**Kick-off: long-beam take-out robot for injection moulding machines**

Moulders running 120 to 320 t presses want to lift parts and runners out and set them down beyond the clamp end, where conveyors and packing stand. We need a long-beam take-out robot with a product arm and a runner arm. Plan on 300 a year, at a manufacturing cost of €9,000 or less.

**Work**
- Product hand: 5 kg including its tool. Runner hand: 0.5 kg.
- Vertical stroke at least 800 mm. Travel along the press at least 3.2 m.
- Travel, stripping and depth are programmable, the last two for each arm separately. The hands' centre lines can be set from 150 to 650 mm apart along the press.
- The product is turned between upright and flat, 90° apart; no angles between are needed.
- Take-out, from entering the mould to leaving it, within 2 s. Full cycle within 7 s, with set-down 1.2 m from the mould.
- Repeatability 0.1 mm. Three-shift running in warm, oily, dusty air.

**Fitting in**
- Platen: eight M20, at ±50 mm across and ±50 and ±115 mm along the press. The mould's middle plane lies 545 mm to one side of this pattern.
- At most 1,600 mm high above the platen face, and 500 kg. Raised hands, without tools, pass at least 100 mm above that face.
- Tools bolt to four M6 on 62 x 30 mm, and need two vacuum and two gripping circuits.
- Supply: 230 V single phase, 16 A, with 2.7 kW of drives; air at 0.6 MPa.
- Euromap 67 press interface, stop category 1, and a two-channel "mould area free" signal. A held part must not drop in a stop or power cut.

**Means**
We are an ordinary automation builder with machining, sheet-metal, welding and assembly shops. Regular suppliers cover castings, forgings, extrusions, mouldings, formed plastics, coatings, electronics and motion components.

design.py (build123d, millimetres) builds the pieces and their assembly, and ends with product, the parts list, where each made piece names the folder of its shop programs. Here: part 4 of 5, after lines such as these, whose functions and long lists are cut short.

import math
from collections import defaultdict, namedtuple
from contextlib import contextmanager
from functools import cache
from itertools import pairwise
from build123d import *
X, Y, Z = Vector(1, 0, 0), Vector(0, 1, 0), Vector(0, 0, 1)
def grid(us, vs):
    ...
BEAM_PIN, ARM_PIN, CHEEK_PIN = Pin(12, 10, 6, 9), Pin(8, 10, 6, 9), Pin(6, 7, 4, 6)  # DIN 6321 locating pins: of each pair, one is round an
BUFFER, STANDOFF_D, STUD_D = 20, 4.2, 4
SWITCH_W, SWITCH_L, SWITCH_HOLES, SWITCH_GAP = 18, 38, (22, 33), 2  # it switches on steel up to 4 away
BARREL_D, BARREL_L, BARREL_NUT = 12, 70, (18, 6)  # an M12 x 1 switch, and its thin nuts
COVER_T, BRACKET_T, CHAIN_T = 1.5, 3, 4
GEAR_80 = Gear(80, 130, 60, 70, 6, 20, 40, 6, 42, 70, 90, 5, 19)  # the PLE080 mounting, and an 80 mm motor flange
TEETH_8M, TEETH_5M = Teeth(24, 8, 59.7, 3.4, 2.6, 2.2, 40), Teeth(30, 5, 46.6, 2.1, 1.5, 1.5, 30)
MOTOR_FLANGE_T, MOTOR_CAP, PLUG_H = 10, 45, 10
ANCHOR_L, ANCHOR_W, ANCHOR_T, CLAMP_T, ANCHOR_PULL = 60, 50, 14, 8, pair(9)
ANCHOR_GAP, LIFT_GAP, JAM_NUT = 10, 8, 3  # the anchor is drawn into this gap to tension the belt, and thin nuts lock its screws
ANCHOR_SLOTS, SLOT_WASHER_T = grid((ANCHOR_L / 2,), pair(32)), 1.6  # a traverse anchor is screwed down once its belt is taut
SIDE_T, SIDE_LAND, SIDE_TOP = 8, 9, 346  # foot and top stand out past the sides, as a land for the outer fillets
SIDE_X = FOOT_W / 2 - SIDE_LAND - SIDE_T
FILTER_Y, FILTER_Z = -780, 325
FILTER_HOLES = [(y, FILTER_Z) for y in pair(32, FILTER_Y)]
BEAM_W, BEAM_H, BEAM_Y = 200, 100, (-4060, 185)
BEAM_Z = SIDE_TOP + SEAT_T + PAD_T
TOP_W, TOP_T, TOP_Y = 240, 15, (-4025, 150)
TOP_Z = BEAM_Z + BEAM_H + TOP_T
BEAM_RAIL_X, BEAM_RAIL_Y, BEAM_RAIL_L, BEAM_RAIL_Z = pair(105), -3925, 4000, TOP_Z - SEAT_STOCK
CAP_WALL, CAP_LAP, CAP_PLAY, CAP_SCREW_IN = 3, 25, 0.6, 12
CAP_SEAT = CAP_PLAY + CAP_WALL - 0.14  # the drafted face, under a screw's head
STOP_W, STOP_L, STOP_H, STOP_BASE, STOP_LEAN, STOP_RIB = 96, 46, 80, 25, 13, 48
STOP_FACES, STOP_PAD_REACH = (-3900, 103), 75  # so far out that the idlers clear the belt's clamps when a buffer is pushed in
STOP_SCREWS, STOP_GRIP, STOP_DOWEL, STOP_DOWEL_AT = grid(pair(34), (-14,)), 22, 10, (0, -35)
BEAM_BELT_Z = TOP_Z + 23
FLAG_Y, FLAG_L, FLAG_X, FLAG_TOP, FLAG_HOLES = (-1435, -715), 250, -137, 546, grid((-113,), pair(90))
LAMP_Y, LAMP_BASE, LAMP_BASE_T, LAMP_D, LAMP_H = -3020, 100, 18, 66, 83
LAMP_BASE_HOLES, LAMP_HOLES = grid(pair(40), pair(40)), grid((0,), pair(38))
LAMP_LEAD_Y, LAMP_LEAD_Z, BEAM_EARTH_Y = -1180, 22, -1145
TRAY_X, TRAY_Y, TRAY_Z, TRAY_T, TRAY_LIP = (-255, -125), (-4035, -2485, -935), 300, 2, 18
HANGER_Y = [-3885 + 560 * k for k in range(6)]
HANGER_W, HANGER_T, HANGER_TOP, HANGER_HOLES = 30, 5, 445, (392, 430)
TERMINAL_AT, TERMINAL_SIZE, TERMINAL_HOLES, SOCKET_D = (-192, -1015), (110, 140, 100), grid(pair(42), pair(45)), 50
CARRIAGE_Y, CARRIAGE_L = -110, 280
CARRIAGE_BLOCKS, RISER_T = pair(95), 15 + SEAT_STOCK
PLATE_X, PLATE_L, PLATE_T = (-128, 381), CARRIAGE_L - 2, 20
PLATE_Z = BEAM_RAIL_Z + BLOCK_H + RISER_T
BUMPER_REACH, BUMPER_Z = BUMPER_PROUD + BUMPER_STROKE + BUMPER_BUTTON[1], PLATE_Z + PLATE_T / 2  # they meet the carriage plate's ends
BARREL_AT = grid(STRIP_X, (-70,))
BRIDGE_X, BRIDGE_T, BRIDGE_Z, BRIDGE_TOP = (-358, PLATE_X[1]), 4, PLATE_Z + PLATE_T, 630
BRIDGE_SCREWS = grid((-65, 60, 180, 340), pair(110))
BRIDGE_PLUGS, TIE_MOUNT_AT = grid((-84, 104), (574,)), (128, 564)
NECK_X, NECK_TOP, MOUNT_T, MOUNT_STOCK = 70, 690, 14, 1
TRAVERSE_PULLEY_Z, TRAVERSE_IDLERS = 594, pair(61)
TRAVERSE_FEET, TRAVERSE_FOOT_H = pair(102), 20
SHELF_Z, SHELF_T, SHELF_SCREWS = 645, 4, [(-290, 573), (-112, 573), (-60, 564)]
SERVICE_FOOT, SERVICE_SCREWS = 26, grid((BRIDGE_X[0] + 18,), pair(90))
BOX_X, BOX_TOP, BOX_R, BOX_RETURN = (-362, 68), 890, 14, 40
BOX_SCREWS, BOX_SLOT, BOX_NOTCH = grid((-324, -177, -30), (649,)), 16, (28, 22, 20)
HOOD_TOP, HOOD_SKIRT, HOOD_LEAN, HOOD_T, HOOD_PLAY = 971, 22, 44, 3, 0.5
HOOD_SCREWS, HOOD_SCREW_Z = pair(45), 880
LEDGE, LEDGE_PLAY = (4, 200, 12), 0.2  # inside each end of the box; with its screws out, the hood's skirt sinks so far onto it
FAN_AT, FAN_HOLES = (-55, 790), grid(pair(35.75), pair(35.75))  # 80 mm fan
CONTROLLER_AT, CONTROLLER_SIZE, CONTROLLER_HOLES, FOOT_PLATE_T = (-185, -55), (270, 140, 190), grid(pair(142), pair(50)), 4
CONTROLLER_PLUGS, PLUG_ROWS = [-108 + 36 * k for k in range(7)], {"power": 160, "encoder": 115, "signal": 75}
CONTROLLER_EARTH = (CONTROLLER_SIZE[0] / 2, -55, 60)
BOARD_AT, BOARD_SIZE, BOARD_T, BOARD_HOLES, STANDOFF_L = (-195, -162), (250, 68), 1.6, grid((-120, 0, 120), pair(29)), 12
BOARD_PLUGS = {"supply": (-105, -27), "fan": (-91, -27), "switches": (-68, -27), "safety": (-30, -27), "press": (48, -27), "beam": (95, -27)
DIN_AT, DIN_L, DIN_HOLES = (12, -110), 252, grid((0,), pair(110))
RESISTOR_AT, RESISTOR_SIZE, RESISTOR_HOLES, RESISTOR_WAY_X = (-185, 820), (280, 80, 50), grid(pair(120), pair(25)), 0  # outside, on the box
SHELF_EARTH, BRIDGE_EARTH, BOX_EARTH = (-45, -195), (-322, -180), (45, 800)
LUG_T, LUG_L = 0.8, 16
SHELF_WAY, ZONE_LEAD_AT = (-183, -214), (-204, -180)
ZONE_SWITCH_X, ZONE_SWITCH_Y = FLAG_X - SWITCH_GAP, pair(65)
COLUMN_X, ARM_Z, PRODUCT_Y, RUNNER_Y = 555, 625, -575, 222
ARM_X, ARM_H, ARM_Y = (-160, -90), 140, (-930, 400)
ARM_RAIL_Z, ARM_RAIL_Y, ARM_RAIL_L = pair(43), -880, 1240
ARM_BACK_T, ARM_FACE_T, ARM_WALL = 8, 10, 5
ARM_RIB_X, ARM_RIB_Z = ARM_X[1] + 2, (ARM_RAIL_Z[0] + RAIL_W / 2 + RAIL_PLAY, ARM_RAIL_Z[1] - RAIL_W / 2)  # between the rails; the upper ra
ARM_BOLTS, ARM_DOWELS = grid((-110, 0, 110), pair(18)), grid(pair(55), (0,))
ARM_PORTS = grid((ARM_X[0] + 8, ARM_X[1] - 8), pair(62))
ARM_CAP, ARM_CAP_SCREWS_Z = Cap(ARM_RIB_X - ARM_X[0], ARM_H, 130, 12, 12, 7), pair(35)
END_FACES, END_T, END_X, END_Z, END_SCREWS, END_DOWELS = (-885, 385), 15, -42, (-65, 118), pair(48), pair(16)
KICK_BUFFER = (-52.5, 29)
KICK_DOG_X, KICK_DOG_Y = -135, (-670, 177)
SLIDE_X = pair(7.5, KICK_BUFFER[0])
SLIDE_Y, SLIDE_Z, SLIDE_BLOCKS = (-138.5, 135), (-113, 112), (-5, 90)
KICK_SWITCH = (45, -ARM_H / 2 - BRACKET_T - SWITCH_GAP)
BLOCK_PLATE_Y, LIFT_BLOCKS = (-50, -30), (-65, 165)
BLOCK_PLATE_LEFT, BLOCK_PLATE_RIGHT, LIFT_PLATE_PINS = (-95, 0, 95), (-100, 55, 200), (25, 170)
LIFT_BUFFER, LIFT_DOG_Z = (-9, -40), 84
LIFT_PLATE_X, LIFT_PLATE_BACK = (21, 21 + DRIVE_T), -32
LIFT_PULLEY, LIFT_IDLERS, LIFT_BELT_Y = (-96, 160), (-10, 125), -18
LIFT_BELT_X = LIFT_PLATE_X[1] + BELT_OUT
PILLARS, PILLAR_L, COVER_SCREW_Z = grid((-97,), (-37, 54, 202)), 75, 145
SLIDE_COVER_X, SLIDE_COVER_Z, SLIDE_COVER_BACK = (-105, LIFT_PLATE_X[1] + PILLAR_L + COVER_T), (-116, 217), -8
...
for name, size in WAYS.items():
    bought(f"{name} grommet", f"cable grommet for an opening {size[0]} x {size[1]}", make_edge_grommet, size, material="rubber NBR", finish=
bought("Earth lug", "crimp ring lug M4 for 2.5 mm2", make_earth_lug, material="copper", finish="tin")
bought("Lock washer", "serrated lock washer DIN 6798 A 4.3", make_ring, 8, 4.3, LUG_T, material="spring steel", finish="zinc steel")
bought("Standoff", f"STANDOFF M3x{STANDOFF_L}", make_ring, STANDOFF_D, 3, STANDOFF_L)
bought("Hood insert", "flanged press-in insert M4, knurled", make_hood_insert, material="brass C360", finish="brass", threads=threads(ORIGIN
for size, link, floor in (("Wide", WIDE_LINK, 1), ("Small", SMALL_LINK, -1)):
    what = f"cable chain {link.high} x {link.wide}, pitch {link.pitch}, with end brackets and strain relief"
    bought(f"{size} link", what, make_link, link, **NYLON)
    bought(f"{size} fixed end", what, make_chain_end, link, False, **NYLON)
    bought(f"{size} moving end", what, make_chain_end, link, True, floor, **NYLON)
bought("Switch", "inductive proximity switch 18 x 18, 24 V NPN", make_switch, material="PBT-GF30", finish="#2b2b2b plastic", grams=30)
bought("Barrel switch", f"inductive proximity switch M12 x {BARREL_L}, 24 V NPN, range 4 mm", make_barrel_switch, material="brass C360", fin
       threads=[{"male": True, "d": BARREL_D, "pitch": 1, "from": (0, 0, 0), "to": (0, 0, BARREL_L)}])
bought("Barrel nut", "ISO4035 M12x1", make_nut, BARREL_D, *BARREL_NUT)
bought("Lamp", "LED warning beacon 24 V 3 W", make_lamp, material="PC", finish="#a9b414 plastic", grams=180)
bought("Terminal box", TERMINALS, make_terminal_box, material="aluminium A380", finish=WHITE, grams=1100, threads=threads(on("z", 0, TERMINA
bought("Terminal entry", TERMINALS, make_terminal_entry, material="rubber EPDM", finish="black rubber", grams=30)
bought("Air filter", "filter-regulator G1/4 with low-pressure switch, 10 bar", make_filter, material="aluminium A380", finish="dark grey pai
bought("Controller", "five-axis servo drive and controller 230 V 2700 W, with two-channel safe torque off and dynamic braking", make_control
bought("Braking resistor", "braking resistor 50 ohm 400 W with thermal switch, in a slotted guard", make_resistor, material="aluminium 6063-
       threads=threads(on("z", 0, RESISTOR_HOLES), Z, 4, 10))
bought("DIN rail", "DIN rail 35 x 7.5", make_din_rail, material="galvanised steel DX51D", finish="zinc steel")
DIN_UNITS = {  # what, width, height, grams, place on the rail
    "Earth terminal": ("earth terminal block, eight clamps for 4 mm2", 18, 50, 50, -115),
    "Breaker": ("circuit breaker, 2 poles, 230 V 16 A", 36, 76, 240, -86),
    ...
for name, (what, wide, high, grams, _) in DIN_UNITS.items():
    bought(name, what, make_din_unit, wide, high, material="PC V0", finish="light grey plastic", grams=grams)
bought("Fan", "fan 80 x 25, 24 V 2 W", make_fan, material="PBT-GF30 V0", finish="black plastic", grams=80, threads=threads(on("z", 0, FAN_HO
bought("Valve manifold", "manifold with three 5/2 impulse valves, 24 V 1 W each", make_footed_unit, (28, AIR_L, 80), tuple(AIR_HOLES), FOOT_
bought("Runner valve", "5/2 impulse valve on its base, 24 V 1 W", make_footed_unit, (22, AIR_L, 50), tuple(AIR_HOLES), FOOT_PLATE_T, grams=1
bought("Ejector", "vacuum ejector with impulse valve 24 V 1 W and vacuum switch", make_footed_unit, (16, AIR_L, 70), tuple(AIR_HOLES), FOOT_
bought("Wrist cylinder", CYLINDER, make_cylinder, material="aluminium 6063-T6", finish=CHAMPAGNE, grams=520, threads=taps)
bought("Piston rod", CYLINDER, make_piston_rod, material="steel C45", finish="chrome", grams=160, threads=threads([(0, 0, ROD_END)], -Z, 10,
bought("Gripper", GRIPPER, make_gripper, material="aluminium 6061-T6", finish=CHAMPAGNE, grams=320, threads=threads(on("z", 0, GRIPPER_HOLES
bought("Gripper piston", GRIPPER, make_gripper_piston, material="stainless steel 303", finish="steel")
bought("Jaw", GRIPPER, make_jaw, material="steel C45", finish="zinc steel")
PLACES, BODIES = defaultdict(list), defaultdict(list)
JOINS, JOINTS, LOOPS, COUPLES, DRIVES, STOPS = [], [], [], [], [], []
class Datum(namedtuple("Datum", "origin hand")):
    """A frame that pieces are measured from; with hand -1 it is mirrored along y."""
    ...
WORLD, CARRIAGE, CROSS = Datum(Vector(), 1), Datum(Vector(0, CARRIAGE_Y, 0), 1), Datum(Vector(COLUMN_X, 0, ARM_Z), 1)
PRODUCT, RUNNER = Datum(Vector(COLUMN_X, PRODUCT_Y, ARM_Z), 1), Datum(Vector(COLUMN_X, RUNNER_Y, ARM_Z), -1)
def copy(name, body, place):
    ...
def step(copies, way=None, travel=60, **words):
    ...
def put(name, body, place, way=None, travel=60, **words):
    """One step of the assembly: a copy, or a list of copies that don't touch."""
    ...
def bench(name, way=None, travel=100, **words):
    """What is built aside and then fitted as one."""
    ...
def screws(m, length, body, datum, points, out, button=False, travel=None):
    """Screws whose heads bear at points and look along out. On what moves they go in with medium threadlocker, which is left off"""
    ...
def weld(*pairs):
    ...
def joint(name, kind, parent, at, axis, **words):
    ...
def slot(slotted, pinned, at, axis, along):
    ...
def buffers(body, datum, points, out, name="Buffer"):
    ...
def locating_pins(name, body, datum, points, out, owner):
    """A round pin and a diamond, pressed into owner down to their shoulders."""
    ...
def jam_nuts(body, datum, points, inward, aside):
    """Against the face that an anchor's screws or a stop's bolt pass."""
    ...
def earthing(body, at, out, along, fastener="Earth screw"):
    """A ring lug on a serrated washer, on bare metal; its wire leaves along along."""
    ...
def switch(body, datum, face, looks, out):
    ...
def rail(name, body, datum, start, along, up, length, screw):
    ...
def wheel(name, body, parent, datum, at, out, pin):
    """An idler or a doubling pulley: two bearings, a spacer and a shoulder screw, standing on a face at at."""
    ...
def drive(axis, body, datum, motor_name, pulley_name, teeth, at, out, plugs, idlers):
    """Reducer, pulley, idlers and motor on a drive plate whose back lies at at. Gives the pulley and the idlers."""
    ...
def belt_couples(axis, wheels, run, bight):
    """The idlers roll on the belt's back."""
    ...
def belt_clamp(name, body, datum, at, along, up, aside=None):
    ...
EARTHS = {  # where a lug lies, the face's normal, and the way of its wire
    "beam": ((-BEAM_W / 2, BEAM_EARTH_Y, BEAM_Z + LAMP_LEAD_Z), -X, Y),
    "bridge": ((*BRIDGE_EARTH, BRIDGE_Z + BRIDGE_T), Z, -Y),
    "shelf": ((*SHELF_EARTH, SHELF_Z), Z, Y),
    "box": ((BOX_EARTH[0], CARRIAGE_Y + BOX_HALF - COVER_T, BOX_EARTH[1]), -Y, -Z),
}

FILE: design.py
def beam():
    with bench("tray", -X):
        trays = [put("Front tray", "frame", Pos(0, 0, TRAY_Z)), put("Rear tray", "frame", Pos(0, 0, TRAY_Z), Y)]
        hangers = put("Tray hanger", "frame", [Pos(0, y, 0) for y in HANGER_Y], -Z, 160)
        weld(*[(hanger, trays[y > TRAY_Y[1]]) for hanger, y in zip(hangers, HANGER_Y)])
    screws(4, 10, "frame", WORLD, on("x", -BEAM_W / 2 - HANGER_T, grid(HANGER_Y, HANGER_HOLES)), -X)
    earthing("frame", *EARTHS["beam"])
    for name, y, way in (("Front cap", BEAM_Y[0] + CAP_LAP, -Y), ("Rear cap", BEAM_Y[1] - CAP_LAP, Y)):
        put(name, "frame", WORLD.at((0, y, BEAM_Z + BEAM_H / 2), way, Z.cross(way)), way)
    for way in (Z, -Z):
        screws(4, 8, "frame", WORLD, on("z", BEAM_Z + BEAM_H / 2 + way.Z * (BEAM_H / 2 + CAP_SEAT), CAP_SCREWS), way, True)
    for x in BEAM_RAIL_X:
        rail("Traverse rail", "frame", WORLD, (x, BEAM_RAIL_Y, BEAM_RAIL_Z), Y, Z, BEAM_RAIL_L, 20)
    for y in CARRIAGE_BLOCKS:
        put("Guide block", "carriage", [CARRIAGE.at((x, y, BEAM_RAIL_Z), Z, Y) for x in BEAM_RAIL_X], Y, 400)
    stops = []
    for rear, (face, way, belt_y) in enumerate(zip(STOP_FACES, (Y, -Y), BEAM_BELT_Y)):
        with bench(f"stop {rear + 1}", Z):
            put("Stop block", "frame", WORLD.at((0, face, TOP_Z), Z, way.cross(Z)))
            put("Traverse anchor", "frame", WORLD.at((0, belt_y, BEAM_BELT_Z), Z, way), way)
            screws(6, 70, "frame", WORLD, on("y", belt_y + way.Y * (ANCHOR_L - 12), grid(ANCHOR_PULL, ((TOP_Z + BEAM_BELT_Z) / 2,))), way)
            belt_clamp("Traverse clamp", "frame", WORLD, Vector(0, belt_y, BEAM_BELT_Z), way, Z)
            stops.append(put("Traverse buffer", "frame", WORLD.at((0, face, BUMPER_Z), way), -way, 130))
            for y, out in ((face - way.Y * STOP_L, -way), (face, way)):
                put("Buffer nut", "frame", WORLD.at((0, y, BUMPER_Z), out), out, 80)
        screws(12, 35, "frame", WORLD, on("z", TOP_Z + STOP_GRIP, at_stop(rear, STOP_SCREWS)), Z, travel=100)
        put("Slot washer", "frame", [Pos(*p, BEAM_BELT_Z) for p in at_stop(rear, ANCHOR_SCREWS)], Z, 20)
        screws(6, 35, "frame", WORLD, on("z", BEAM_BELT_Z + SLOT_WASHER_T, at_stop(rear, ANCHOR_SCREWS)), Z)
    put("Flag", "frame", [Pos(0, y, TOP_Z) for y in FLAG_Y], -X)
    screws(4, 10, "frame", WORLD, on("z", TOP_Z - TOP_T - BRACKET_T, FLAG_SCREWS), -Z)
    under = BEAM_Z - LAMP_BASE_T
    put("Lamp base", "frame", Pos(0, LAMP_Y, BEAM_Z), -Z)
    screws(4, 16, "frame", WORLD, on("z", under + 6, moved(LAMP_BASE_HOLES, (0, LAMP_Y))), -Z)
    put("Lamp", "frame", Pos(0, LAMP_Y, under), -Z)
    screws(4, 20, "frame", WORLD, on("z", under - 12, moved(LAMP_HOLES, (0, LAMP_Y))), -Z, travel=100)
    step([copy(name, "frame", Pos(*TERMINAL_AT, TRAY_Z)) for name in ("Terminal box", "Terminal entry")], Z)
    screws(5, 12, "frame", WORLD, on("z", TRAY_Z - TRAY_T, moved(TERMINAL_HOLES, TERMINAL_AT)), -Z)
    put("Air filter", "frame", Pos(-SIDE_X - SIDE_T, FILTER_Y, FILTER_Z), -X)
    screws(5, 12, "frame", WORLD, on("x", -SIDE_X - SIDE_T - 4, FILTER_HOLES), -X, travel=60)
    return stops


def carriage(stops):
    put("Riser", "carriage", [CARRIAGE.at((x, 0, PLATE_Z - RISER_T)) for x in BEAM_RAIL_X], Z)
    with bench("carriage plate", Z):
        plate = put("Carriage plate", "carriage", CARRIAGE.at((0, 0, PLATE_Z)))
        put("Barrel switch", "carriage", [CARRIAGE.at((*p, TOP_Z + SWITCH_GAP)) for p in BARREL_AT], Z, 80)
        for z, out in ((PLATE_Z, -Z), (BRIDGE_Z, Z)):
            put("Barrel nut", "carriage", [CARRIAGE.at((*p, z), out) for p in BARREL_AT], out, 50)
    screws(5, 35, "carriage", CARRIAGE, [p for x in BEAM_RAIL_X for p in on("z", BRIDGE_Z - PLATE_SINK, moved(CARRIAGE_BLOCK_HOLES, (x, 0)))], Z)
    with bench("bridge", Z):
        bridge = put("Bridge", "carriage", CARRIAGE.at())
        neck = put("Neck", "carriage", CARRIAGE.at(), Z)
        shoe = put("Chain shoe", "carriage", Pos(0, 0, BRIDGE_Z), -Z)
        mount = put("Arm mount", "carriage", CROSS.at((ARM_X[0], CARRIAGE_Y, 0)), X)
        tray = put("Runner tray", "carriage", CARRIAGE.at((0, 0, NECK_TOP)), Z)
        weld((bridge, neck), (bridge, shoe), (bridge, mount), (neck, mount), (neck, tray))
        JOINS.append([put("Grommet", "carriage", WORLD.at((*ZONE_LEAD_AT, BRIDGE_Z), -Z), -Z, 10), bridge, "press"])
        JOINS.append([put("Runner grommet", "carriage", CARRIAGE.at((*RUNNER_WAY, NECK_TOP)), Z, 10), neck, "press"])
        for name, (x, z) in FRONT_WAYS.items():
            JOINS.append([put(f"{name} grommet", "carriage", CARRIAGE.at((x, -HALF, z), -Y), -Y, 10), bridge, "press"])
        put("Tie mount", "carriage", CARRIAGE.at(on("y", -INSIDE, [TIE_MOUNT_AT])[0], Y), Y, 20)
        screws(4, 8, "carriage", CARRIAGE, on("y", -HALF, [TIE_MOUNT_AT]), -Y, True)
    screws(8, 20, "carriage", CARRIAGE, on("z", BRIDGE_Z + BRIDGE_T, BRIDGE_SCREWS), Z, travel=180)
    with bench("traverse drive", Z, 160):
        put("Traverse plate", "carriage", CARRIAGE.at())
        back = TRAVERSE_PLATE_X[0]
        wheels = drive("traverse", "carriage", CARRIAGE, "Traverse", "Traverse pulley", TEETH_8M, Vector(back, 0, TRAVERSE_PULLEY_Z), X, -Y, on("x", back, grid(TRAVERSE_IDLERS, (TRAVERSE_IDLER_Z,))))
    screws(8, 35, "carriage", CARRIAGE, on("z", BRIDGE_Z + TRAVERSE_FOOT_H, TRAVERSE_SCREWS), Z, travel=130)
    run, bight = copy("Traverse belt", "frame", WORLD.at((0, BEAM_BELT_Y[0], BEAM_BELT_Z), Z, Y)), copy("Traverse belt bight", "carriage", CARRIAGE.at((0, 0, BEAM_BELT_Z), Z, Y))
    step([run, bight], in_place="threaded")
    belt_couples("traverse", wheels, run, bight)
    reach = PLATE_L / 2 + BUMPER_REACH
    ends = [CARRIAGE_Y + reach - STOP_FACES[1], CARRIAGE_Y - reach - STOP_FACES[0]]
    joint("traverse", "slide", "frame", CARRIAGE.point(0, 0, TOP_Z), -Y, moves="carriage", range=ends)
    STOPS.extend({"joint": "traverse", "at": at, "between": [plate, stop]} for at, stop in zip(ends, stops[::-1]))
    for y in ZONE_SWITCH_Y:
        switch("carriage", CARRIAGE, (ZONE_SWITCH_X, y, BRIDGE_Z), X, -Z)
    earthing("carriage", *EARTHS["bridge"])
    for plug in put("Blanking plug", "carriage", [CARRIAGE.at(p, -Y) for p in on("y", -HALF, BRIDGE_PLUGS)], -Y, 15):
        JOINS.append([plug, bridge, "press"])
    locating_pins("Arm", "carriage", CROSS, on("x", ARM_X[0], moved(ARM_DOWELS, (CARRIAGE_Y, 0))), X, mount)


def cross_arm():
    section = put("Cross arm", "carriage", CROSS.at(), X)
    screws(10, 20, "carriage", CROSS, on("x", ARM_X[0] + ARM_BACK_T, moved(ARM_BOLTS, (CARRIAGE_Y, 0))), X, travel=100)
    for z in ARM_RAIL_Z:
        rail("Kick rail", "carriage", CROSS, (ARM_X[1], ARM_RAIL_Y, z), Y, X, ARM_RAIL_L, 20)
    for datum, body in ((PRODUCT, "product slide"), (RUNNER, "runner slide")):
        for y in SLIDE_BLOCKS[::-1]:
            put("Guide block", body, [datum.at((ARM_X[1], y, z), X, Y) for z in ARM_RAIL_Z], datum.way(-Y), 520)
    stops = []
    for face, middle, belt_y, way in zip(END_FACES, END_MIDDLES, KICK_BELT_Y, (Y, -Y)):
        locating_pins("Arm", "carriage", CROSS, on("x", ARM_RIB_X, grid((middle,), END_DOWELS)), X, section)
        put("End bracket", "carriage", CROSS.at((0, middle, 0)), X)
        screws(6, 60, "carriage", CROSS, on("x", END_X, grid((middle,), END_SCREWS)), X)
        stops += buffers("carriage", CROSS, on("y", face, [KICK_BUFFER]), way)
        put("Belt anchor", "carriage", CROSS.at((KICK_BELT_X, belt_y, KICK_BELT_Z), -X, way), Z)
        jam_nuts("carriage", CROSS, on("y", face, KICK_PULLS), way, X)
        screws(6, 35, "carriage", CROSS, on("y", face - way.Y * END_T, KICK_PULLS), -way)
        belt_clamp("Belt clamp", "carriage", CROSS, Vector(KICK_BELT_X, belt_y, KICK_BELT_Z), way, -X, way)
    put("Arm end plate", "carriage", CROSS.at((0, ARM_Y[1], 0)), Y)
    screws(5, 12, "carriage", CROSS, on("y", ARM_Y[1] + BRACKET_T, ARM_PORTS), Y, True)
    put("Arm cap", "carriage", CROSS.at((ARM_X[0] + ARM_CAP.wide / 2, ARM_Y[0] + CAP_LAP, 0), -Y, X), -Y)
    screws(5, 10, "carriage", CROSS, on("x", ARM_X[0] - CAP_SEAT, grid((ARM_CAP_SCREW_Y,), ARM_CAP_SCREWS_Z)), -X, True)
    put("Switch dog", "carriage", [CROSS.at((KICK_DOG_X, y, -ARM_H / 2)) for y in KICK_DOG_Y], -Z)
    screws(4, 10, "carriage", CROSS, on("z", -ARM_H / 2 - BRACKET_T, KICK_DOG_SCREWS), -Z)
    return stops


def arm_belt_ends():
    return [(Vector(LIFT_BELT_X, LIFT_BELT_Y, z), way) for z, way in zip(LIFT_BELT_Z, (Z, -Z))]


def telescope(side, datum):
    """The column with its rails, pulleys and second stage, built on the bench."""
    name = side.lower()
    slide, column, stage = f"{name} slide", f"{name} column", f"{name} second stage"
    put("Column", column, datum.turned_over("Column", "z"))
    for x, y, out, body, blocks in ((0, 0, -Y, slide, LIFT_BLOCKS), (STAGE_X, COLUMN_D, Y, stage, STAGE_BLOCKS)):
        rail("Lift rail", column, datum, (x, y, LIFT_RAIL_Z), Z, out, LIFT_RAIL_L, 20)
        for z in blocks:
            put("Guide block", body, datum.at((x, y, z), out, Z), Z, 850)
    pulleys = []
    for k, z, inward in zip((1, 2), DOUBLING_Z, (Z, -Z)):
        put("Tension block", column, datum.at((0, COLUMN_D / 2, z), inward), -inward, 45)
        pulleys.append(wheel("Doubling pulley", f"{name} doubling pulley {k}", column, datum, Vector(COLUMN_W / 2, COLUMN_D / 2, z), X, "Doubling pin"))
        put("Wide washer", column, datum.at((-COLUMN_W / 2, COLUMN_D / 2, z), -X), -X, 25)
        put("Lock nut M10", column, datum.at((-COLUMN_W / 2 - WIDE_WASHER_T, COLUMN_D / 2, z), -X), -X, 25)
    belt = put("Doubling belt", column, datum.at((DOUBLING_X, DOUBLING_Y, sum(DOUBLING_Z) / 2), Y, Z), X, 40)
    stops = []
    for inside, outside, (at, way) in zip(COLUMN_Z, TALL_Z, arm_belt_ends()):
        put("Column end", column, Pos(0, 0, min(inside, outside)) * datum.turned_over("Column end", "z"), -way)
        screws(6, 25, column, datum, on("z", outside, COLUMN_PORTS + TENSION_SCREW), -way)
        stops += buffers(column, datum, on("z", inside, [LIFT_BUFFER]), way, "Lift buffer")
        put("Belt anchor", column, datum.at(at, -Y, way), datum.way(-Y))
        gap = spacer = 0
        if way.Z < 0:
            gap = LIFT_GAP
            jam_nuts(column, datum, on("z", inside, LIFT_PULLS), way, -Y)
        elif datum.hand < 0:
            spacer = ANCHOR_SPACER[2]
            put("Anchor spacer", column, datum.at((LIFT_BELT_X, LIFT_PULLS[0][1], outside), -Z), -Z)
        screws(6, (30 if gap else 25) + spacer, column, datum, on("z", outside - spacer, LIFT_PULLS), -way)
    section = put(f"{side} second stage", stage, Pos(datum.origin), datum.way(Y))
    JOINS.append([put("Stage grommet", stage, datum.at((STAGE_SIDE, STAGE_Y, STAGE_OUTLET_Z), X), X, 10), section, "press"])
    screws(5, 50, stage, datum, on("y", STAGE_BACK, STAGE_BLOCK_HOLES), Y)
    put("Switch dog", stage, datum.at((STAGE_LEFT, STAGE_Y, LIFT_DOG_Z), X, Z), -X)
    screws(4, 10, stage, datum, on("x", STAGE_LEFT - BRACKET_T, LIFT_DOG_HOLES), -X, True)
    dog = put("Stage dog", stage, Pos(0, 0, STAGE_DOG_Z) * datum.turned_over("Stage dog", "z"), X)
    screws(6, 40, stage, datum, on("x", STAGE_DOG_X, STAGE_DOG_HOLES), X)
    dog_strip(stage, datum, DOUBLING_Y + DOUBLING_R, STAGE_DOG_Z, -Y)
    put(f"{side} chain horn", stage, Pos(datum.origin), datum.way(Y))
    screws(5, 12, stage, datum, on("x", STAGE_SIDE + CHAIN_T, HORN_SCREWS), X)
    chain_end(f"{name} lift chain", True)
    put("Stage foot", stage, datum.at((STAGE_X, STAGE_Y, FLANGE_Z)), -Z)
    screws(5, 20, stage, datum, on("z", FLANGE_Z + 6, moved(STAGE_PORTS, (STAGE_X, STAGE_Y))), -Z)
    return belt, pulleys, dog, stops


def dog_strip(body, datum, y, z, out):
    put("Dog strip", body, datum.at((DOUBLING_X, y, z), out, Z), path=[tuple(datum.way(out) * 5), (80, 0, 0)])
    screws(4, 16, body, datum, on("y", y + out.Y * STRIP_T, moved(STRIP_HOLES, (DOUBLING_X, z))), out, travel=70)


def arm(side, datum):
    name = side.lower()
    slide, column, kick, lift = f"{name} slide", f"{name} column", f"{name} kick", f"{name} lift"
    whole = Pos(datum.origin)
    with bench(slide, X):
        plate = put(f"{side} slide plate", slide, whole)
        block_plate = put("Block plate", slide, datum.turned_over("Block plate", "y"), X)
        screws(6, 30, slide, datum, on("x", SLIDE_X[0], grid((BLOCK_PLATE_MIDDLE,), BLOCK_PLATE_LEFT)), -X)
        switch(slide, datum, (SLIDE_X[0], *KICK_SWITCH), Z, -X)
    screws(5, 20, slide, datum, on("x", SLIDE_X[1], SLIDE_BLOCK_HOLES), X, travel=90)
    with bench(f"{name} deck", Z):
        put(f"{side} deck", slide, whole)
        kick_wheels = drive(kick, slide, datum, "Kick", "Small pulley", TEETH_5M, Vector(*KICK_PULLEY, DECK_Z), -Z, -X, on("z", DECK_Z, grid((KICK_IDLER_X,), KICK_IDLERS)))
        for unit, at in [("Valve manifold", MANIFOLD_AT), *[("Ejector", at) for at in EJECTORS_AT]] if datum.hand > 0 else [("Runner valve", MANIFOLD_AT)]:
            put(unit, slide, datum.at((*at, DECK_Z)), Z, 250)
            screws(4, 12, slide, datum, on("z", DECK_Z + FOOT_PLATE_T, moved(AIR_HOLES, at)), Z, travel=250)
        put(f"{side} chain post", slide, whole, Z)
        screws(5, 12, slide, datum, on("z", DECK_Z + CHAIN_T, POST_HOLES), Z)
        chain_end(f"{name} lift chain", False)
        switch(slide, datum, (LIFT_SWITCH_X, STAGE_Y, DECK_Z), X, Z)
        if datum.hand > 0:
            put("Valve cover", slide, whole, Z, 260)
        else:
            put("Chain arm", slide, whole, -X)
        screws(4, 10, slide, datum, on("x", DECK_X[0] - (COVER_T if datum.hand > 0 else CHAIN_T), grid(DECK_EDGE_SCREWS[datum.hand], (DECK_EDGE_Z,))), -X, True)
        chain_end(f"{name} kick chain", True)
    screws(6, 30, slide, datum, on("z", DECK_Z, grid(KICK_BUFFER[:1], DECK_SCREWS)), Z)
    with bench(f"{name} telescope", path=[tuple(datum.way(Y) * 2), (150, 0, 0)]):
        belt, pulleys, stage_dog, stops = telescope(side, datum)
    screws(5, 25, slide, datum, on("y", BLOCK_PLATE_Y[0], LIFT_BLOCK_HOLES), -Y)
    with bench(f"{name} lift drive", path=[(ARM_PIN.high + 1, 0, 0), tuple(datum.way(-Y) * 150)]):
        back = LIFT_PLATE_X[0]
        locating_pins("Arm", slide, datum, on("x", back, grid((BLOCK_PLATE_MIDDLE,), LIFT_PLATE_PINS)), -X, put(f"{side} lift plate", slide, whole))
        lift_wheels = drive(lift, slide, datum, f"{side} lift", "Lift pulley" if datum.hand > 0 else "Small pulley", TEETH_5M, Vector(back, *LIFT_PULLEY), X, Z, on("x", back, grid((LIFT_IDLER_Y,), LIFT_IDLERS)))
    screws(6, 30, slide, datum, on("x", LIFT_PLATE_X[1], grid((BLOCK_PLATE_MIDDLE,), BLOCK_PLATE_RIGHT)), X)
    slide_dog = put("Slide dog", slide, Pos(0, 0, SLIDE_DOG_Z) * datum.turned_over("Slide dog", "z"), X)
    screws(6, 60, slide, datum, on("x", SLIDE_DOG_X, SLIDE_DOG_HOLES), X)
    dog_strip(slide, datum, DOUBLING_Y - DOUBLING_R, SLIDE_DOG_Z, Y)
    run, bight = copy("Lift belt", column, datum.at(arm_belt_ends()[0][0], -Y, Z)), copy("Lift belt bight", slide, datum.at((LIFT_BELT_X, LIFT_BELT_Y, 0), -Y, Z))
    step([run, bight], in_place="threaded")
    for at, way in arm_belt_ends():
        belt_clamp("Belt clamp", column, datum, at, way, -Y)
    put("Pillar", slide, [datum.at(p, X) for p in on("x", LIFT_PLATE_X[1], PILLARS)], X, 20)
    belt_couples(lift, lift_wheels, run, bight)
    ends = [-OVERRUN, LIFT_STROKE + OVERRUN]
    joint(lift, "slide", slide, datum.point(0, 0, 0), -Z, moves=column, range=ends)
    joint(f"{name} telescope", "slide", column, datum.point(STAGE_X, COLUMN_D, STAGE_BLOCKS[0]), -Z, moves=f"{name} second stage", range=ends)
    STOPS.extend({"joint": lift, "at": at, "between": [stop, block_plate]} for at, stop in zip(ends, stops))
    lower, upper = (f"{name} doubling pulley {k}" for k in (1, 2))
    COUPLES.extend([{"follows": lower, "drive": lift, "between": [pulleys[0], slide_dog], "belt": belt}, {"follows": upper, "drive": lower, "between": pulleys, "belt": belt},
                    {"follows": f"{name} telescope", "drive": lower, "between": [stage_dog, pulleys[0]], "belt": belt}])
    return plate, kick_wheels


def kicks(stops):
    (product_plate, product_wheels), (runner_plate, runner_wheels) = arm("Product", PRODUCT), arm("Runner", RUNNER)
    between = buffers("product slide", PRODUCT, on("y", SLIDE_Y[1], [KICK_BUFFER]), Y)[0]
    run = copy("Kick belt", "carriage", CROSS.at((KICK_BELT_X, KICK_BELT_Y[0], KICK_BELT_Z), -X, Y))
    bights = [copy("Kick belt bight", body, datum.at((KICK_BELT_X, 0, KICK_BELT_Z), -X, Y)) for datum, body in ((PRODUCT, "product slide"), (RUNNER, "runner slide"))]
    step([run, *bights], in_place="threaded")
    belt_couples("product kick", product_wheels, run, bights[0])
    belt_couples("runner kick", runner_wheels, run, bights[1])
    ahead, apart = PRODUCT_Y + SLIDE_Y[0] - END_FACES[0] - BUFFER, RUNNER_Y - PRODUCT_Y - 2 * SLIDE_Y[1] - BUFFER
    behind = RUNNER_Y - SLIDE_Y[0] - END_FACES[1] + BUFFER
    joint("product kick", "slide", "carriage", PRODUCT.point(ARM_X[1], 0, 0), -Y, moves="product slide", range=[-apart, ahead])
    joint("runner kick", "slide", "carriage", RUNNER.point(ARM_X[1], 0, 0), -Y, moves="runner slide", range=[behind, apart + ahead], after={"product kick": ahead})
    STOPS.extend([{"joint": "product kick", "at": ahead, "between": [product_plate, stops[0]]}, {"joint": "runner kick", "at": behind, "between": [runner_plate, stops[1]]},
                  {"joint": "product kick", "at": -apart, "between": [between, runner_plate]}])


def hand_flange(datum, stage):
    screws(5, 25, stage, datum, on("z", STAGE_Z[0], moved(FLANGE_SCREWS, (STAGE_X, STAGE_Y))), Z, travel=30)


WRIST = Datum(PRODUCT.point(STAGE_X, STAGE_Y, CYLINDER_Z), 1)
HAND = Datum(RUNNER.point(STAGE_X, STAGE_Y, FLANGE_Z - GRIPPER_FLANGE_T), 1)
TOOL_POINT = WRIST.point(0, PIVOT[0] - TOOL_FACE, PIVOT[1])
AIR_PRESSURE = 0.6  # MPa


def wrist():
    stage, pivot = "product second stage", Vector(0, *PIVOT)
    with bench("wrist", -Z):
        cylinder, rod = copy("Wrist cylinder", stage, WRIST.at()), copy("Piston rod", "wrist rod", WRIST.at())
        step([cylinder, rod])
        put("Wrist flange", stage, WRIST.at((0, 0, WRIST_FLANGE_T)), Z)
        screws(5, 20, stage, WRIST, on("z", 8, CYLINDER_HOLES), Z)
        with bench("wrist stops", -Z, 80):
            plate, bolts = put("Stop plate", stage, WRIST.at()), {}
            for out in (X, -X):
                locating_pins("Cheek", stage, WRIST, on("x", out.X * CYLINDER_W / 2, CHEEK_PINS), out, plate)
            jam_nuts(stage, WRIST, on("z", STOP_PLATE_Z[0], WRIST_STOP_HOLES), -Z, -Z)
            for angle, stop in WRIST_STOPS.items():
                bolts[angle] = put(f"Stop bolt {angle}", stage, WRIST.at(pivot + Vector(stop.x, stop.y, stop.z + HEX_HEAD), -Z), -Z, 30)
        for name in ("Jam nut M10", "Yoke"):
            put(name, "wrist rod", WRIST.at((0, 0, YOKE_TOP)), -Z)
        put("Crank roller", "wrist", WRIST.at(pivot + Vector(-YOKE_W / 2, CRANK, -CRANK), X), X, 30)
        flip = put("Flip block", "wrist", WRIST.at(pivot), -Y, 80)
        JOINS.append([put("Crank pin", "wrist", WRIST.at(pivot + Vector(-22.5, CRANK, -CRANK), X), X), flip, "press"])
        for out, x in ((X, CYLINDER_W / 2), (-X, -CYLINDER_W / 2 - CHEEK_T)):
            face = CYLINDER_W / 2 + CHEEK_T
            cheek = put("Cheek", stage, WRIST.at((x, 0, 0)), out, 20)
            screws(5, 16, stage, WRIST, on("x", out.X * face, [*CHEEK_SCREWS, STOP_PLATE_SCREW]), out, True)
            JOINS.append([put("Pivot bush", stage, WRIST.at(pivot + out * face, -out), out, 20), cheek, "press"])
            JOINS.append([put("Pivot pin", "wrist", WRIST.at(pivot + out * face, -out), out, 30), flip, "press"])
        put("Tool plate", "wrist", WRIST.at(pivot - Y * TOOL_FACE, -Y), -Y)
        screws(5, 16, "wrist", WRIST, [pivot + p for p in on("y", 6 - TOOL_FACE, TOOL_PLATE_SCREWS)], -Y)
        put("Tool fitting", "wrist", WRIST.at(pivot + Vector(0, TOOL_PLATE[2] / 2 - TOOL_FACE, -TOOL_PLATE[1] / 2), -Z), -Z, 20)
    hand_flange(PRODUCT, stage)
    put("Tool coupling", stage, PRODUCT.at((STAGE_X, STAGE_BACK, COUPLING_Z), Y, -X), Y, 30)
    screws(4, 20, stage, PRODUCT, on("y", STAGE_BACK + COUPLING_SIZE[2], moved(COUPLING_HOLES, (STAGE_X, COUPLING_Z))), Y)
    joint("wrist", "hinge", stage, WRIST.point(pivot), X, range=[0, 90])
    joint("wrist rod", "slide", stage, WRIST.point(0, 0, ROD_END), Z, range=[0, 2 * CRANK])
    STOPS.extend({"joint": "wrist", "at": angle, "between": [flip, bolt]} for angle, bolt in bolts.items())
    slot("wrist rod", "wrist", WRIST.point(0, 0, PIVOT[1] - CRANK), X, Y)
    torque = round(AIR_PRESSURE * math.pi / 4 * (CYLINDER_BORE ** 2 - ROD_D ** 2) * CRANK / 1000, 1)
    # The cylinder's push holds the full payload plumb in the fastest lift if its centre lies within 60 of the tool face.
    DRIVES.append({"joint": "wrist", "by": [cylinder, rod], "rated": torque, "peak": torque, "speed": 225})


def gripper():
    stage = "runner second stage"
    with bench("gripper", -Z):
        body, piston = copy("Gripper", stage, HAND.at()), copy("Gripper piston", "gripper piston", HAND.at())
        jaws = [copy("Jaw", name, HAND.at((side * JAW_PIVOT[0], 0, JAW_PIVOT[1]), Z, X * side)) for name, side in (("right jaw", 1), ("left jaw", -1))]
        step([body, piston, *jaws])
        put("Gripper flange", stage, HAND.at((0, 0, GRIPPER_FLANGE_T)), Z)
        screws(4, 16, stage, HAND, on("z", 8, GRIPPER_HOLES), Z, travel=40)
    hand_flange(RUNNER, stage)
    joint("gripper piston", "slide", stage, HAND.point(0, 0, GRIPPER_PISTON_Z[0]), -Z, range=[0, GRIPPER_STROKE])
    for name, side in (("right jaw", 1), ("left jaw", -1)):
        joint(name, "hinge", stage, HAND.point(side * JAW_PIVOT[0], 0, JAW_PIVOT[1]), Y * -side, range=[0, JAW_OPEN])
        slot(name, "gripper piston", HAND.point(0, 0, JAW_PIVOT[1]), Y, X)
    torque = round(AIR_PRESSURE * math.pi / 4 * (GRIPPER_BORE ** 2 - 6 ** 2) * JAW_PIVOT[0] / 1000, 1)
    DRIVES.append({"joint": "right jaw", "by": [body, piston], "rated": torque, "peak": torque, "speed": 180})

def electrics():
    with bench("shelf", Z, 140):
        shelf = put("Shelf", "carriage", CARRIAGE.at())
        JOINS.append([put("Shelf grommet", "carriage", Pos(*SHELF_WAY, SHELF_Z), Z, 10), shelf, "press"])
        posts = in_box(BOARD_HOLES, BOARD_AT)
        for standoff in put("Standoff", "carriage", [CARRIAGE.at(p) for p in on("z", SHELF_Z - SHELF_T, posts)], -Z, 20):
            JOINS.append([standoff, shelf, "press"])
        board_z = SHELF_Z - SHELF_T + STANDOFF_L
        put("Relay board", "carriage", Pos(*BOARD_AT, board_z), Z)
        screws(3, 8, "carriage", CARRIAGE, on("z", board_z + BOARD_T, posts), Z)
        din = put("DIN rail", "carriage", Pos(*DIN_AT, SHELF_Z), Z)
        screws(4, 6, "carriage", CARRIAGE, on("z", SHELF_Z + 1, in_box(DIN_HOLES, DIN_AT)), Z, True)
        put("Controller", "carriage", Pos(*CONTROLLER_AT, SHELF_Z), Z, 120)
        screws(4, 8, "carriage", CARRIAGE, on("z", SHELF_Z + FOOT_PLATE_T, in_box(CONTROLLER_HOLES, CONTROLLER_AT)), Z, True)
        earthing("carriage", *EARTHS["shelf"])
        for name, unit in DIN_UNITS.items():
            JOINS.append([put(name, "carriage", Pos(DIN_AT[0], DIN_AT[1] + unit[-1], SHELF_Z), Z), din, "snap"])
    for way in (Y, -Y):
        screws(4, 10, "carriage", CARRIAGE, on("y", way.Y * HALF, SHELF_SCREWS), way, True)


def covers():
    put("Service cover", "carriage", CARRIAGE.at(), -X)
    screws(4, 8, "carriage", CARRIAGE, on("z", BRIDGE_Z, SERVICE_SCREWS), -Z, True)
    with bench("control box", Z, 260):
        back = put("Box back", "carriage", CARRIAGE.at())
        JOINS.append([put("Earth stud", "carriage", CARRIAGE.at(on("y", BOX_HALF, [BOX_EARTH])[0], -Y), Y, 20), back, "press"])
        weld((back, put("Box front", "carriage", CARRIAGE.at(), -Y)))  # TIG butt seams
        for x, inward in zip(BOX_X, (X, -X)):
            weld((back, put("Hood ledge", "carriage", CARRIAGE.at((x + inward.X * COVER_T, 0, BOX_TOP - HOOD_SKIRT - LEDGE_PLAY), Z, inward), inward, 20)))
        earthing("carriage", *EARTHS["box"], "Nut M4")
        JOINS.append([put("Grommet", "carriage", CARRIAGE.at(on("y", BOX_HALF, [RESISTOR_WAY])[0], Y), Y, 10), back, "press"])
        put("Braking resistor", "carriage", CARRIAGE.at(on("y", BOX_HALF, [RESISTOR_AT])[0], Y), Y)
        screws(4, 8, "carriage", CARRIAGE, on("y", BOX_HALF - COVER_T, moved(RESISTOR_HOLES, RESISTOR_AT)), -Y, True)
        put("Fan", "carriage", WORLD.at((BOX_X[0] + COVER_T, *FAN_AT), X), X)
        screws(4, 10, "carriage", WORLD, on("x", BOX_X[0], moved(FAN_HOLES, FAN_AT)), -X, True)
    for way in (Y, -Y):
        screws(4, 6, "carriage", CARRIAGE, on("y", way.Y * BOX_HALF, BOX_SCREWS), way, True)
    sides = [(on("x", x, grid(HOOD_SCREWS, (HOOD_SCREW_Z,))), out) for x, out in zip(BOX_X, (-X, X))]
    with bench("hood", Z):
        hood = put("Hood", "carriage", CARRIAGE.at((sum(BOX_X) / 2, 0, BOX_TOP)))
        for points, out in sides:
            for insert in put("Hood insert", "carriage", [CARRIAGE.at(p - out * COVER_T, out) for p in points], -out, 15):
                JOINS.append([insert, hood, "press"])
    for points, out in sides:
        screws(4, 8, "carriage", CARRIAGE, points, out, True)
    for side, datum in (("Product", PRODUCT), ("Runner", RUNNER)):
        slide, column = f"{side.lower()} slide", f"{side.lower()} column"
        put("Tall cover", column, datum.turned_over("Tall cover", "z"), datum.way(Y), 120)
        screws(4, 10, column, datum, on("y", TALL_Y + COVER_T, TALL_HOLES), Y, True)
        put(f"{side} slide cover", slide, Pos(datum.origin), path=[tuple(datum.way(-Y) * 2), (250, 0, 0)])
        for point, way in cover_screws():
            screws(4, 10, slide, datum, [point - way * COVER_T], -way, True, 12)
        screws(5, 10, slide, datum, on("x", SLIDE_COVER_X[1], PILLARS), X, True)


# ---------------------------------------------------------------- cable chains
# fixed: the first pin; ahead: the way the chain leaves it; inward: toward its other run; back: the moving pin, along ahead;
# pull: how far each joint moves that pin ahead.
Chain = namedtuple("Chain", "size link count radius fixed ahead inward back start end pull")
CHAINS = {
    "traverse chain": Chain("Wide", WIDE_LINK, 29, (LONG_CHAIN_Z[1] - LONG_CHAIN_Z[0]) / 2, Vector(LONG_CHAIN_X, LONG_CHAIN_Y[0], LONG_CHAIN_Z[0]), -Y, Z,
                            LONG_CHAIN_Y[0] - LONG_CHAIN_Y[1], "frame", "carriage", {"traverse": 1}),
    "product kick chain": Chain("Small", SMALL_LINK, 14, SMALL_CHAIN_R, CROSS.point(PRODUCT_CHAIN_X, PRODUCT_CHAIN_Y[0], PRODUCT_TRAY_Z + FIXED_RISE), -Y, Z,
                                PRODUCT_CHAIN_Y[0] - PRODUCT_CHAIN_Y[1], "carriage", "product slide", {"product kick": 1}),
    "runner kick chain": Chain("Small", SMALL_LINK, 14, SMALL_CHAIN_R, CROSS.point(RUNNER_CHAIN_X, RUNNER_CHAIN_Y[0], RUNNER_TRAY_Z + FIXED_RISE), Y, Z,
                               RUNNER_CHAIN_Y[1] - RUNNER_CHAIN_Y[0], "carriage", "runner slide", {"runner kick": -1}),
    **{f"{name} lift chain": Chain("Small", SMALL_LINK, 16, SMALL_CHAIN_R, datum.point(POST_X + FIXED_RISE, STAGE_Y, LIFT_CHAIN_Z[0]), Z, X,
                                   LIFT_CHAIN_Z[1] - LIFT_CHAIN_Z[0], f"{name} slide", f"{name} second stage", {f"{name} lift": -2})
       for name, datum in (("product", PRODUCT), ("runner", RUNNER))},
}


def halving(low, high, too_low):
    for _ in range(26):
        middle = (low + high) / 2
        low, high = (middle, high) if too_low(middle) else (low, middle)
    return middle


@cache
def chain_pins(name, pulled=0):
    """Each pin as (ahead, inward), when the moving end has been pulled so far."""
    chain = CHAINS[name]
    pitch, r = chain.link.pitch, chain.radius

    def laid(bend):
        def path(s):
            turn = min(max((s - bend) / r, 0), math.pi)
            return (min(s, bend) + r * math.sin(turn) - max(s - bend - math.pi * r, 0), r - r * math.cos(turn))

        s, pins = 0, [(0, 0)]
        for _ in range(chain.count):
            s = halving(s + pitch, s + 1.1 * pitch, lambda t: math.dist(path(t), pins[-1]) < pitch)
            pins.append(path(s))
        return pins

    return laid(halving(0, chain.count * pitch, lambda bend: laid(bend)[-1][0] < chain.back + pulled))


def chain_angles(name, pulled=0):
    """How far each link is turned against its neighbour toward the nearer end of the chain."""
    headings = [0, *(math.degrees(math.atan2(abs(b[1] - a[1]), b[0] - a[0])) for a, b in pairwise(chain_pins(name, pulled))), 180]
    return [b - a for k, (a, b) in enumerate(pairwise(headings)) if k != CHAINS[name].count // 2]


def chain_links(name):
    """Each link's body, pin and heading."""
    chain = CHAINS[name]
    pins = [chain.fixed + chain.ahead * a + chain.inward * b for a, b in chain_pins(name)]
    return [(f"{name} {k}", a, (b - a).normalized()) for k, (a, b) in enumerate(pairwise(pins), 1)]


def moving_pin(chain):
    return chain.fixed + chain.ahead * chain.back + chain.inward * 2 * chain.radius


def chain_end(name, moving):
    chain = CHAINS[name]
    link, across = chain.link, chain.ahead.cross(chain.inward)
    if moving:
        pin, along, inward, body = moving_pin(chain), -chain.ahead, -chain.inward, chain.end
    else:
        pin, along, inward, body = chain.fixed, chain.ahead, chain.inward, chain.start
    out = -inward if moving and chain.size == "Wide" else inward
    put(f"{chain.size} {'moving' if moving else 'fixed'} end", body, WORLD.at(pin, inward, along), out, 50)
    floor = link.high / 2 + (MOVING_PROUD if moving else FIXED_PROUD) - END_FLOOR
    heads = [pin - chain.ahead * u + across * v - out * floor for u, v in link.holes]
    if name == "traverse chain" and not moving:
        screws(link.screw, 16, body, WORLD, heads, out, True, 60)
        put("Lock nut M5", body, [WORLD.at(p - out * (END_FLOOR + TRAY_T), -out) for p in heads], -out, 20)
    else:
        thick_seat = moving and name in ("traverse chain", "product kick chain")
        screws(link.screw, 12 if thick_seat else 10, body, WORLD, heads, out, True, 50)


def chains():
    put("Product tray", "carriage", CROSS.at(), -X)
    screws(5, 12, "carriage", CROSS, on("x", ARM_X[0] - CHAIN_T, PRODUCT_TRAY_HOLES), -X, True)
    for name, moving in (("traverse chain", False), ("traverse chain", True), ("product kick chain", False), ("runner kick chain", False)):
        chain_end(name, moving)


def lay_chains():
    """Half of the links hang from each end, and the middle pin joins them; a chain comes ready linked, and only its ends are snapped on"""
    for name, chain in CHAINS.items():
        links, half, axis = chain_links(name), chain.count // 2, chain.ahead.cross(chain.inward)
        bodies = [chain.start, *(body for body, _, _ in links), chain.end]
        most = math.degrees(2 * math.asin(chain.link.pitch / 2 / chain.radius)) + 1
        for k, ((body, pin, heading), angle) in enumerate(zip(links, chain_angles(name)), 1):
            put(f"{chain.size} link", body, WORLD.at(pin, axis.cross(heading), heading), in_place="opened")
            hinge = (bodies[k - 1], pin, axis) if k <= half else (bodies[k + 1], pin + heading * chain.link.pitch, -axis)
            joint(body, "hinge", *hinge, range=[round(-angle - 0.1, 1), round(most - angle, 1)], limp=True)
        LOOPS.append({"between": bodies[half:half + 2], "at": tuple(links[half][1]), "axis": tuple(axis)})


def copies(name):
    shape = SHAPES[name]()
    return [place * shape for place in PLACES[name]]


def depth(body):
    return next((1 + depth(j["on"]) for j in JOINTS if j["moves"] == body), 0)


# ---------------------------------------------------------------- cables and hoses
def lead(d, colour, *points):
    """A point is (body, corner), which is rounded to 3.7 diameters, or (body, place, direction)."""
    through = []
    for k, (body, p, *way) in enumerate(points):
        before, after = (p - points[max(k - 1, 0)][1]), (points[min(k + 1, len(points) - 1)][1] - p)
        if way or not (before.length and after.length):
            through.append((body, p, way[0] if way else before + after))
            continue
        room = [v.length * (0.49 if len(points[n]) == 2 and 0 < n < len(points) - 1 else 0.98) for v, n in ((before, k - 1), (after, k + 1))]
        back = min(max(3.7 * d * math.tan(math.radians(before.get_angle(after)) / 2), d), *room)
        enter, leave = p - before.normalized() * back, p + after.normalized() * back
        through += [(body, enter, before)] * ((enter - through[-1][1]).length > d / 2) + [(body, leave, after)]
    return {"d": d, "finish": f"{colour} rubber", "through": [[body, [round(v, 1) for v in p], [round(v, 3) for v in way.normalized()]] for body, p, way in through]}


def corners(body, datum, *points):
    return [(body, datum.point(p)) for p in points]


def in_chain(name, across, inward=0):
    """Through every link of a chain and both its ends, so far off its middle."""
    chain = CHAINS[name]
    axis, end = chain.ahead.cross(chain.inward), chain.ahead * chain.link.end
    middles = [(body, pin + heading * chain.link.pitch / 2, heading) for body, pin, heading in chain_links(name)]
    way = [(chain.start, chain.fixed - end, chain.ahead), *middles, (chain.end, moving_pin(chain) - end, -chain.ahead)]
    return [(body, p + across + axis.cross(heading) * inward, heading) for body, p, heading in way]


RISER_Y = {"power": -224, "encoder": -214, "signal": -205}


def plug(row, k):
    return Vector(CONTROLLER_AT[0] + CONTROLLER_PLUGS[k], CONTROLLER_AT[1] - CONTROLLER_SIZE[1] / 2 - PLUG_H, SHELF_Z + PLUG_ROWS[row])


def dropping(row, k, z):
    """From a plug of the controller down through the shelf."""
    p = plug(row, k)
    return corners("carriage", WORLD, p, (p.X, RISER_Y[row], p.Z), (p.X, RISER_Y[row], z))


def terminal(name):
    return Vector(*BOARD_AT, SHELF_Z + STANDOFF_L + 8) + Vector(*BOARD_PLUGS[name])


def din_terminal(name, side, along=0):
    _, _, high, _, y = DIN_UNITS[name]
    return Vector(DIN_AT[0] + 31 * side, DIN_AT[1] + y + along, SHELF_Z + high - 22)


def jumper(d, colour, a, b, z):
    return lead(d, colour, *corners("carriage", WORLD, a, (a.X, a.Y, z), (b.X, b.Y, z), b))


def lug_end(name, beyond=0):
    at, out, along = EARTHS[name]
    return Vector(at) + out * (LUG_T + 2) + along * (LUG_L + beyond)


EARTH_WIRE, EARTH_LANE = "#9bb52c", -239


def earth_leads():
    """From the terminal box to the beam, and through the long chain to the earth terminal; from there to bridge, shelf, box, controller, filter and supply."""
    entry, low, x, lane = TERMINAL_AT[1] - TERMINAL_SIZE[1] / 2, TRAY_Z + 17, LONG_CHAIN_X - 21, RISER_Y["signal"] - 4
    inner, outer = ([din_terminal("Earth terminal", side, along) for along in (-6, -2, 2, 6)] for side in (-1, 1))
    beam_lug, bridge_lug, shelf_lug, box_lug = (lug_end(name, 12) for name in EARTHS)
    stud = Vector(*CONTROLLER_AT, SHELF_Z) + Vector(CONTROLLER_EARTH) + X * 5

    def arriving(clamp, z):
        return [(clamp.X - 14, EARTH_LANE, z), (clamp.X, clamp.Y, z), clamp]

    ways = [corners("frame", WORLD, (-146, entry, beam_lug.Z), (-146, beam_lug.Y + 8, beam_lug.Z), beam_lug, lug_end("beam")),
            [*corners("frame", WORLD, (x, entry - 8, low), (x, LONG_CHAIN_Y[0] + 200, low)), *in_chain("traverse chain", X * -21),
             *corners("carriage", WORLD, (x, lane, LONG_CHAIN_Z[1]), (x, lane, 700), (x + 8, EARTH_LANE, 712), *arriving(inner[1], 712))],
            corners("carriage", WORLD, lug_end("bridge"), bridge_lug, (-292, -222, 590), (-292, -222, 680), (-280, EARTH_LANE, 696), *arriving(inner[0], 696)),
            corners("carriage", WORLD, lug_end("shelf"), shelf_lug, (shelf_lug.X, shelf_lug.Y, 692), (shelf_lug.X, inner[2].Y, 692), (inner[2].X, inner[2].Y, 692), inner[2]),
            corners("carriage", WORLD, inner[3], (inner[3].X, inner[3].Y, stud.Z), (-34, inner[3].Y, stud.Z), (-34, stud.Y, stud.Z), stud),
            corners("carriage", WORLD, outer[0], outer[0] + Z * 22, (60, outer[0].Y, 710), (60, 14, 710), box_lug - Z * 10, lug_end("box"))]
    return [lead(3, EARTH_WIRE, *way) for way in ways] + [jumper(3, EARTH_WIRE, clamp, din_terminal(name, 1, 16), z) for clamp, name, z in ((outer[2], "Mains filter", 792), (outer[1], "Power supply", 798))]


def beam_leads():
    """Lamp, air switch, and what the long chain takes up to the control box."""
    entry, rear = TERMINAL_AT[1] - TERMINAL_SIZE[1] / 2, TERMINAL_AT[1] + TERMINAL_SIZE[1] / 2
    low, high, duct, lane = TRAY_Z + 17, LONG_CHAIN_Z[1], BEAM_Z + LAMP_LEAD_Z, RISER_Y["signal"] - 4
    breaker, press, pendant, stop, outlet = din_terminal("Breaker", -1), terminal("press"), plug("signal", 2), din_terminal("Stop relay", -1, -7), FILTER_Y - 22
    air_switch = Vector(-SIDE_X - SIDE_T - 40, outlet, FILTER_Z + 8)
    found = [lead(6, "black", *corners("frame", WORLD, (0, LAMP_Y, BEAM_Z - LAMP_BASE_T), (0, LAMP_Y, duct), (0, LAMP_LEAD_Y, duct), (-160, LAMP_LEAD_Y, duct), (-160, entry, duct - 20))),
             lead(4, "black", *corners("frame", WORLD, air_switch, air_switch - Y * 40, (-170, rear + 50, FILTER_Z + 8), (-170, rear, FILTER_Z + 8)))]
    for across, d, colour, ends in (
            (-28, 9, "#b3202a", [(lane, 850), (breaker.X, lane, 850), (breaker.X, breaker.Y, 790), breaker]),
            (-14, 9, "#2f9a3c", [(lane, 745), (press.X, press.Y, 745), press]),
            (0, 7, "grey", [(lane, pendant.Z), (pendant.X, pendant.Y - 30, pendant.Z), pendant]),
            (7, 5, "#e0b400", [(lane, 828), (-40, lane + 12, 828), (stop.X, stop.Y, 828), stop])):
        x = LONG_CHAIN_X + across
        found.append(lead(d, colour, *corners("frame", WORLD, (x, entry - 8, low), (x, LONG_CHAIN_Y[0] + 200, low)), *in_chain("traverse chain", X * across),
                          *corners("carriage", WORLD, (x, lane, high), (x, *ends[0]), *ends[1:])))
    return found


def air_supply(across, z):
    """From the filter through the long chain into the bridge."""
    x, side = LONG_CHAIN_X + across, -BEAM_W / 2 - HANGER_T - 9
    return [*corners("frame", WORLD, (side, FILTER_Y - 22, z), (side, -1250, z), (side, -1320, z + 16), (x, -1420, z + 16), (x, -1520, TRAY_Z + 17), (x, LONG_CHAIN_Y[0] + 200, TRAY_Z + 17)),
            *in_chain("traverse chain", X * across), *corners("carriage", WORLD, (x, -214, LONG_CHAIN_Z[1]), (-60, -214, 583))]


def box_leads():
    flange = TRAVERSE_PLATE_X[0] - GEAR_80.length
    found = []
    for row, d, along in zip(("power", "encoder"), (7, 6), plug_heights(MOTORS["Traverse"].length)):
        motor = Vector(flange + along, CARRIAGE_Y - GEAR_80.size / 2 - PLUG_H, TRAVERSE_PULLEY_Z)
        found.append(lead(d, "black", *dropping(row, 1, TRAVERSE_PULLEY_Z), *corners("carriage", WORLD, motor - Y * 20, motor)))
    (x, y), under = ZONE_LEAD_AT, BRIDGE_Z - SWITCH_W / 2
    for k, along in enumerate(ZONE_SWITCH_Y):
        back = Vector(ZONE_SWITCH_X - SWITCH_L, CARRIAGE_Y + along, under)
        found.append(lead(3, "black", *corners("carriage", WORLD, back, *[back - X * 26] * k, (x, y + 3 * k, under), (x, y + 3 * k, 615), (plug("signal", k).X, y + 3 * k, 615)), *dropping("signal", k, 615)[::-1]))
    (zone, limit), switches, up = [Vector(x, CARRIAGE_Y + y, TOP_Z + SWITCH_GAP + BARREL_L) for x, y in BARREL_AT], terminal("switches"), 574
    found += [lead(3, "black", *corners("carriage", WORLD, zone, (zone.X, zone.Y, up), (zone.X - 30, -200, up), (switches.X, -216, up), (switches.X, -216, 695), (switches.X, switches.Y, 695), switches)),
              lead(3, "black", *corners("carriage", WORLD, limit, (limit.X, limit.Y, up), (limit.X, -234, up), (zone.X - 30, -234, up)), *dropping("signal", 4, up)[::-1])]
    for k, number in enumerate((3, 5), 1):  # the cores of the arm-up switches, from the slides' plugs
        start, end = plug("signal", number) + Z * 8, switches + X * 4 * k
        found.append(lead(3, "black", *corners("carriage", WORLD, start, start - Y * (18 + 5 * k), (end.X, end.Y, start.Z), end)))
    for a, b, side in (("Breaker", "Mains filter", 1), ("Mains filter", "Contactor", -1), ("Mains filter", "Power supply", 1)):
        found += [jumper(3, colour, din_terminal(a, side, along), din_terminal(b, side, along - 12), 775 + along) for colour, along in (("brown", 3), ("blue", 9))]
    for d, start, end, z in ((7, din_terminal("Contactor", 1, 10), plug("power", 0), 880), (4, din_terminal("Power supply", -1, 12), plug("encoder", 2), 856),
                             (5, din_terminal("Stop relay", 1, 7), plug("signal", 6), 846)):
        found.append(lead(d, "black", *corners("carriage", WORLD, start, (start.X, start.Y, z), (end.X + 10, end.Y - 30, z), (end.X, end.Y - 30, end.Z), end)))
    (x, z), behind, end = RESISTOR_WAY, CARRIAGE_Y + BOX_HALF + RESISTOR_SIZE[2] / 2, plug("power", 2)
    found.append(lead(5, "black", *corners("carriage", WORLD, (RESISTOR_AT[0] + RESISTOR_SIZE[0] / 2, behind, z), (x, behind, z), (x, 10, z), (x, 10, 866),
                                           (end.X + 10, end.Y - 30, 866), (end.X, end.Y - 30, end.Z), end)))
    bus, fan = plug("encoder", 0), Vector(BOX_X[0] + 14, FAN_AT[0] - 40, FAN_AT[1])
    return found + [jumper(4, "red", din_terminal("Power supply", -1), terminal("supply"), 846),
                    jumper(4, "red", din_terminal("Power supply", -1, -8), din_terminal("Stop relay", -1, 7), 790),
                    jumper(4, "red", din_terminal("Power supply", -1, -15), din_terminal("Area relay", -1, 7), 775),
                    jumper(4, "black", din_terminal("Stop relay", 1, -7), din_terminal("Contactor", 1, 18), 765),
                    jumper(3, "#e0b400", din_terminal("Stop relay", -1), terminal("safety") - X * 15, 850),
                    jumper(5, "#e0b400", din_terminal("Area relay", -1, -5), terminal("safety"), 856),
                    lead(3, "black", *corners("carriage", WORLD, terminal("fan"), terminal("fan") + Z * 125, (fan.X, -189, fan.Z), fan)),
                    lead(5, "grey", *corners("carriage", WORLD, bus, bus - Y * 20, terminal("controller") + Z * 50 - Y * 14, terminal("controller")))]
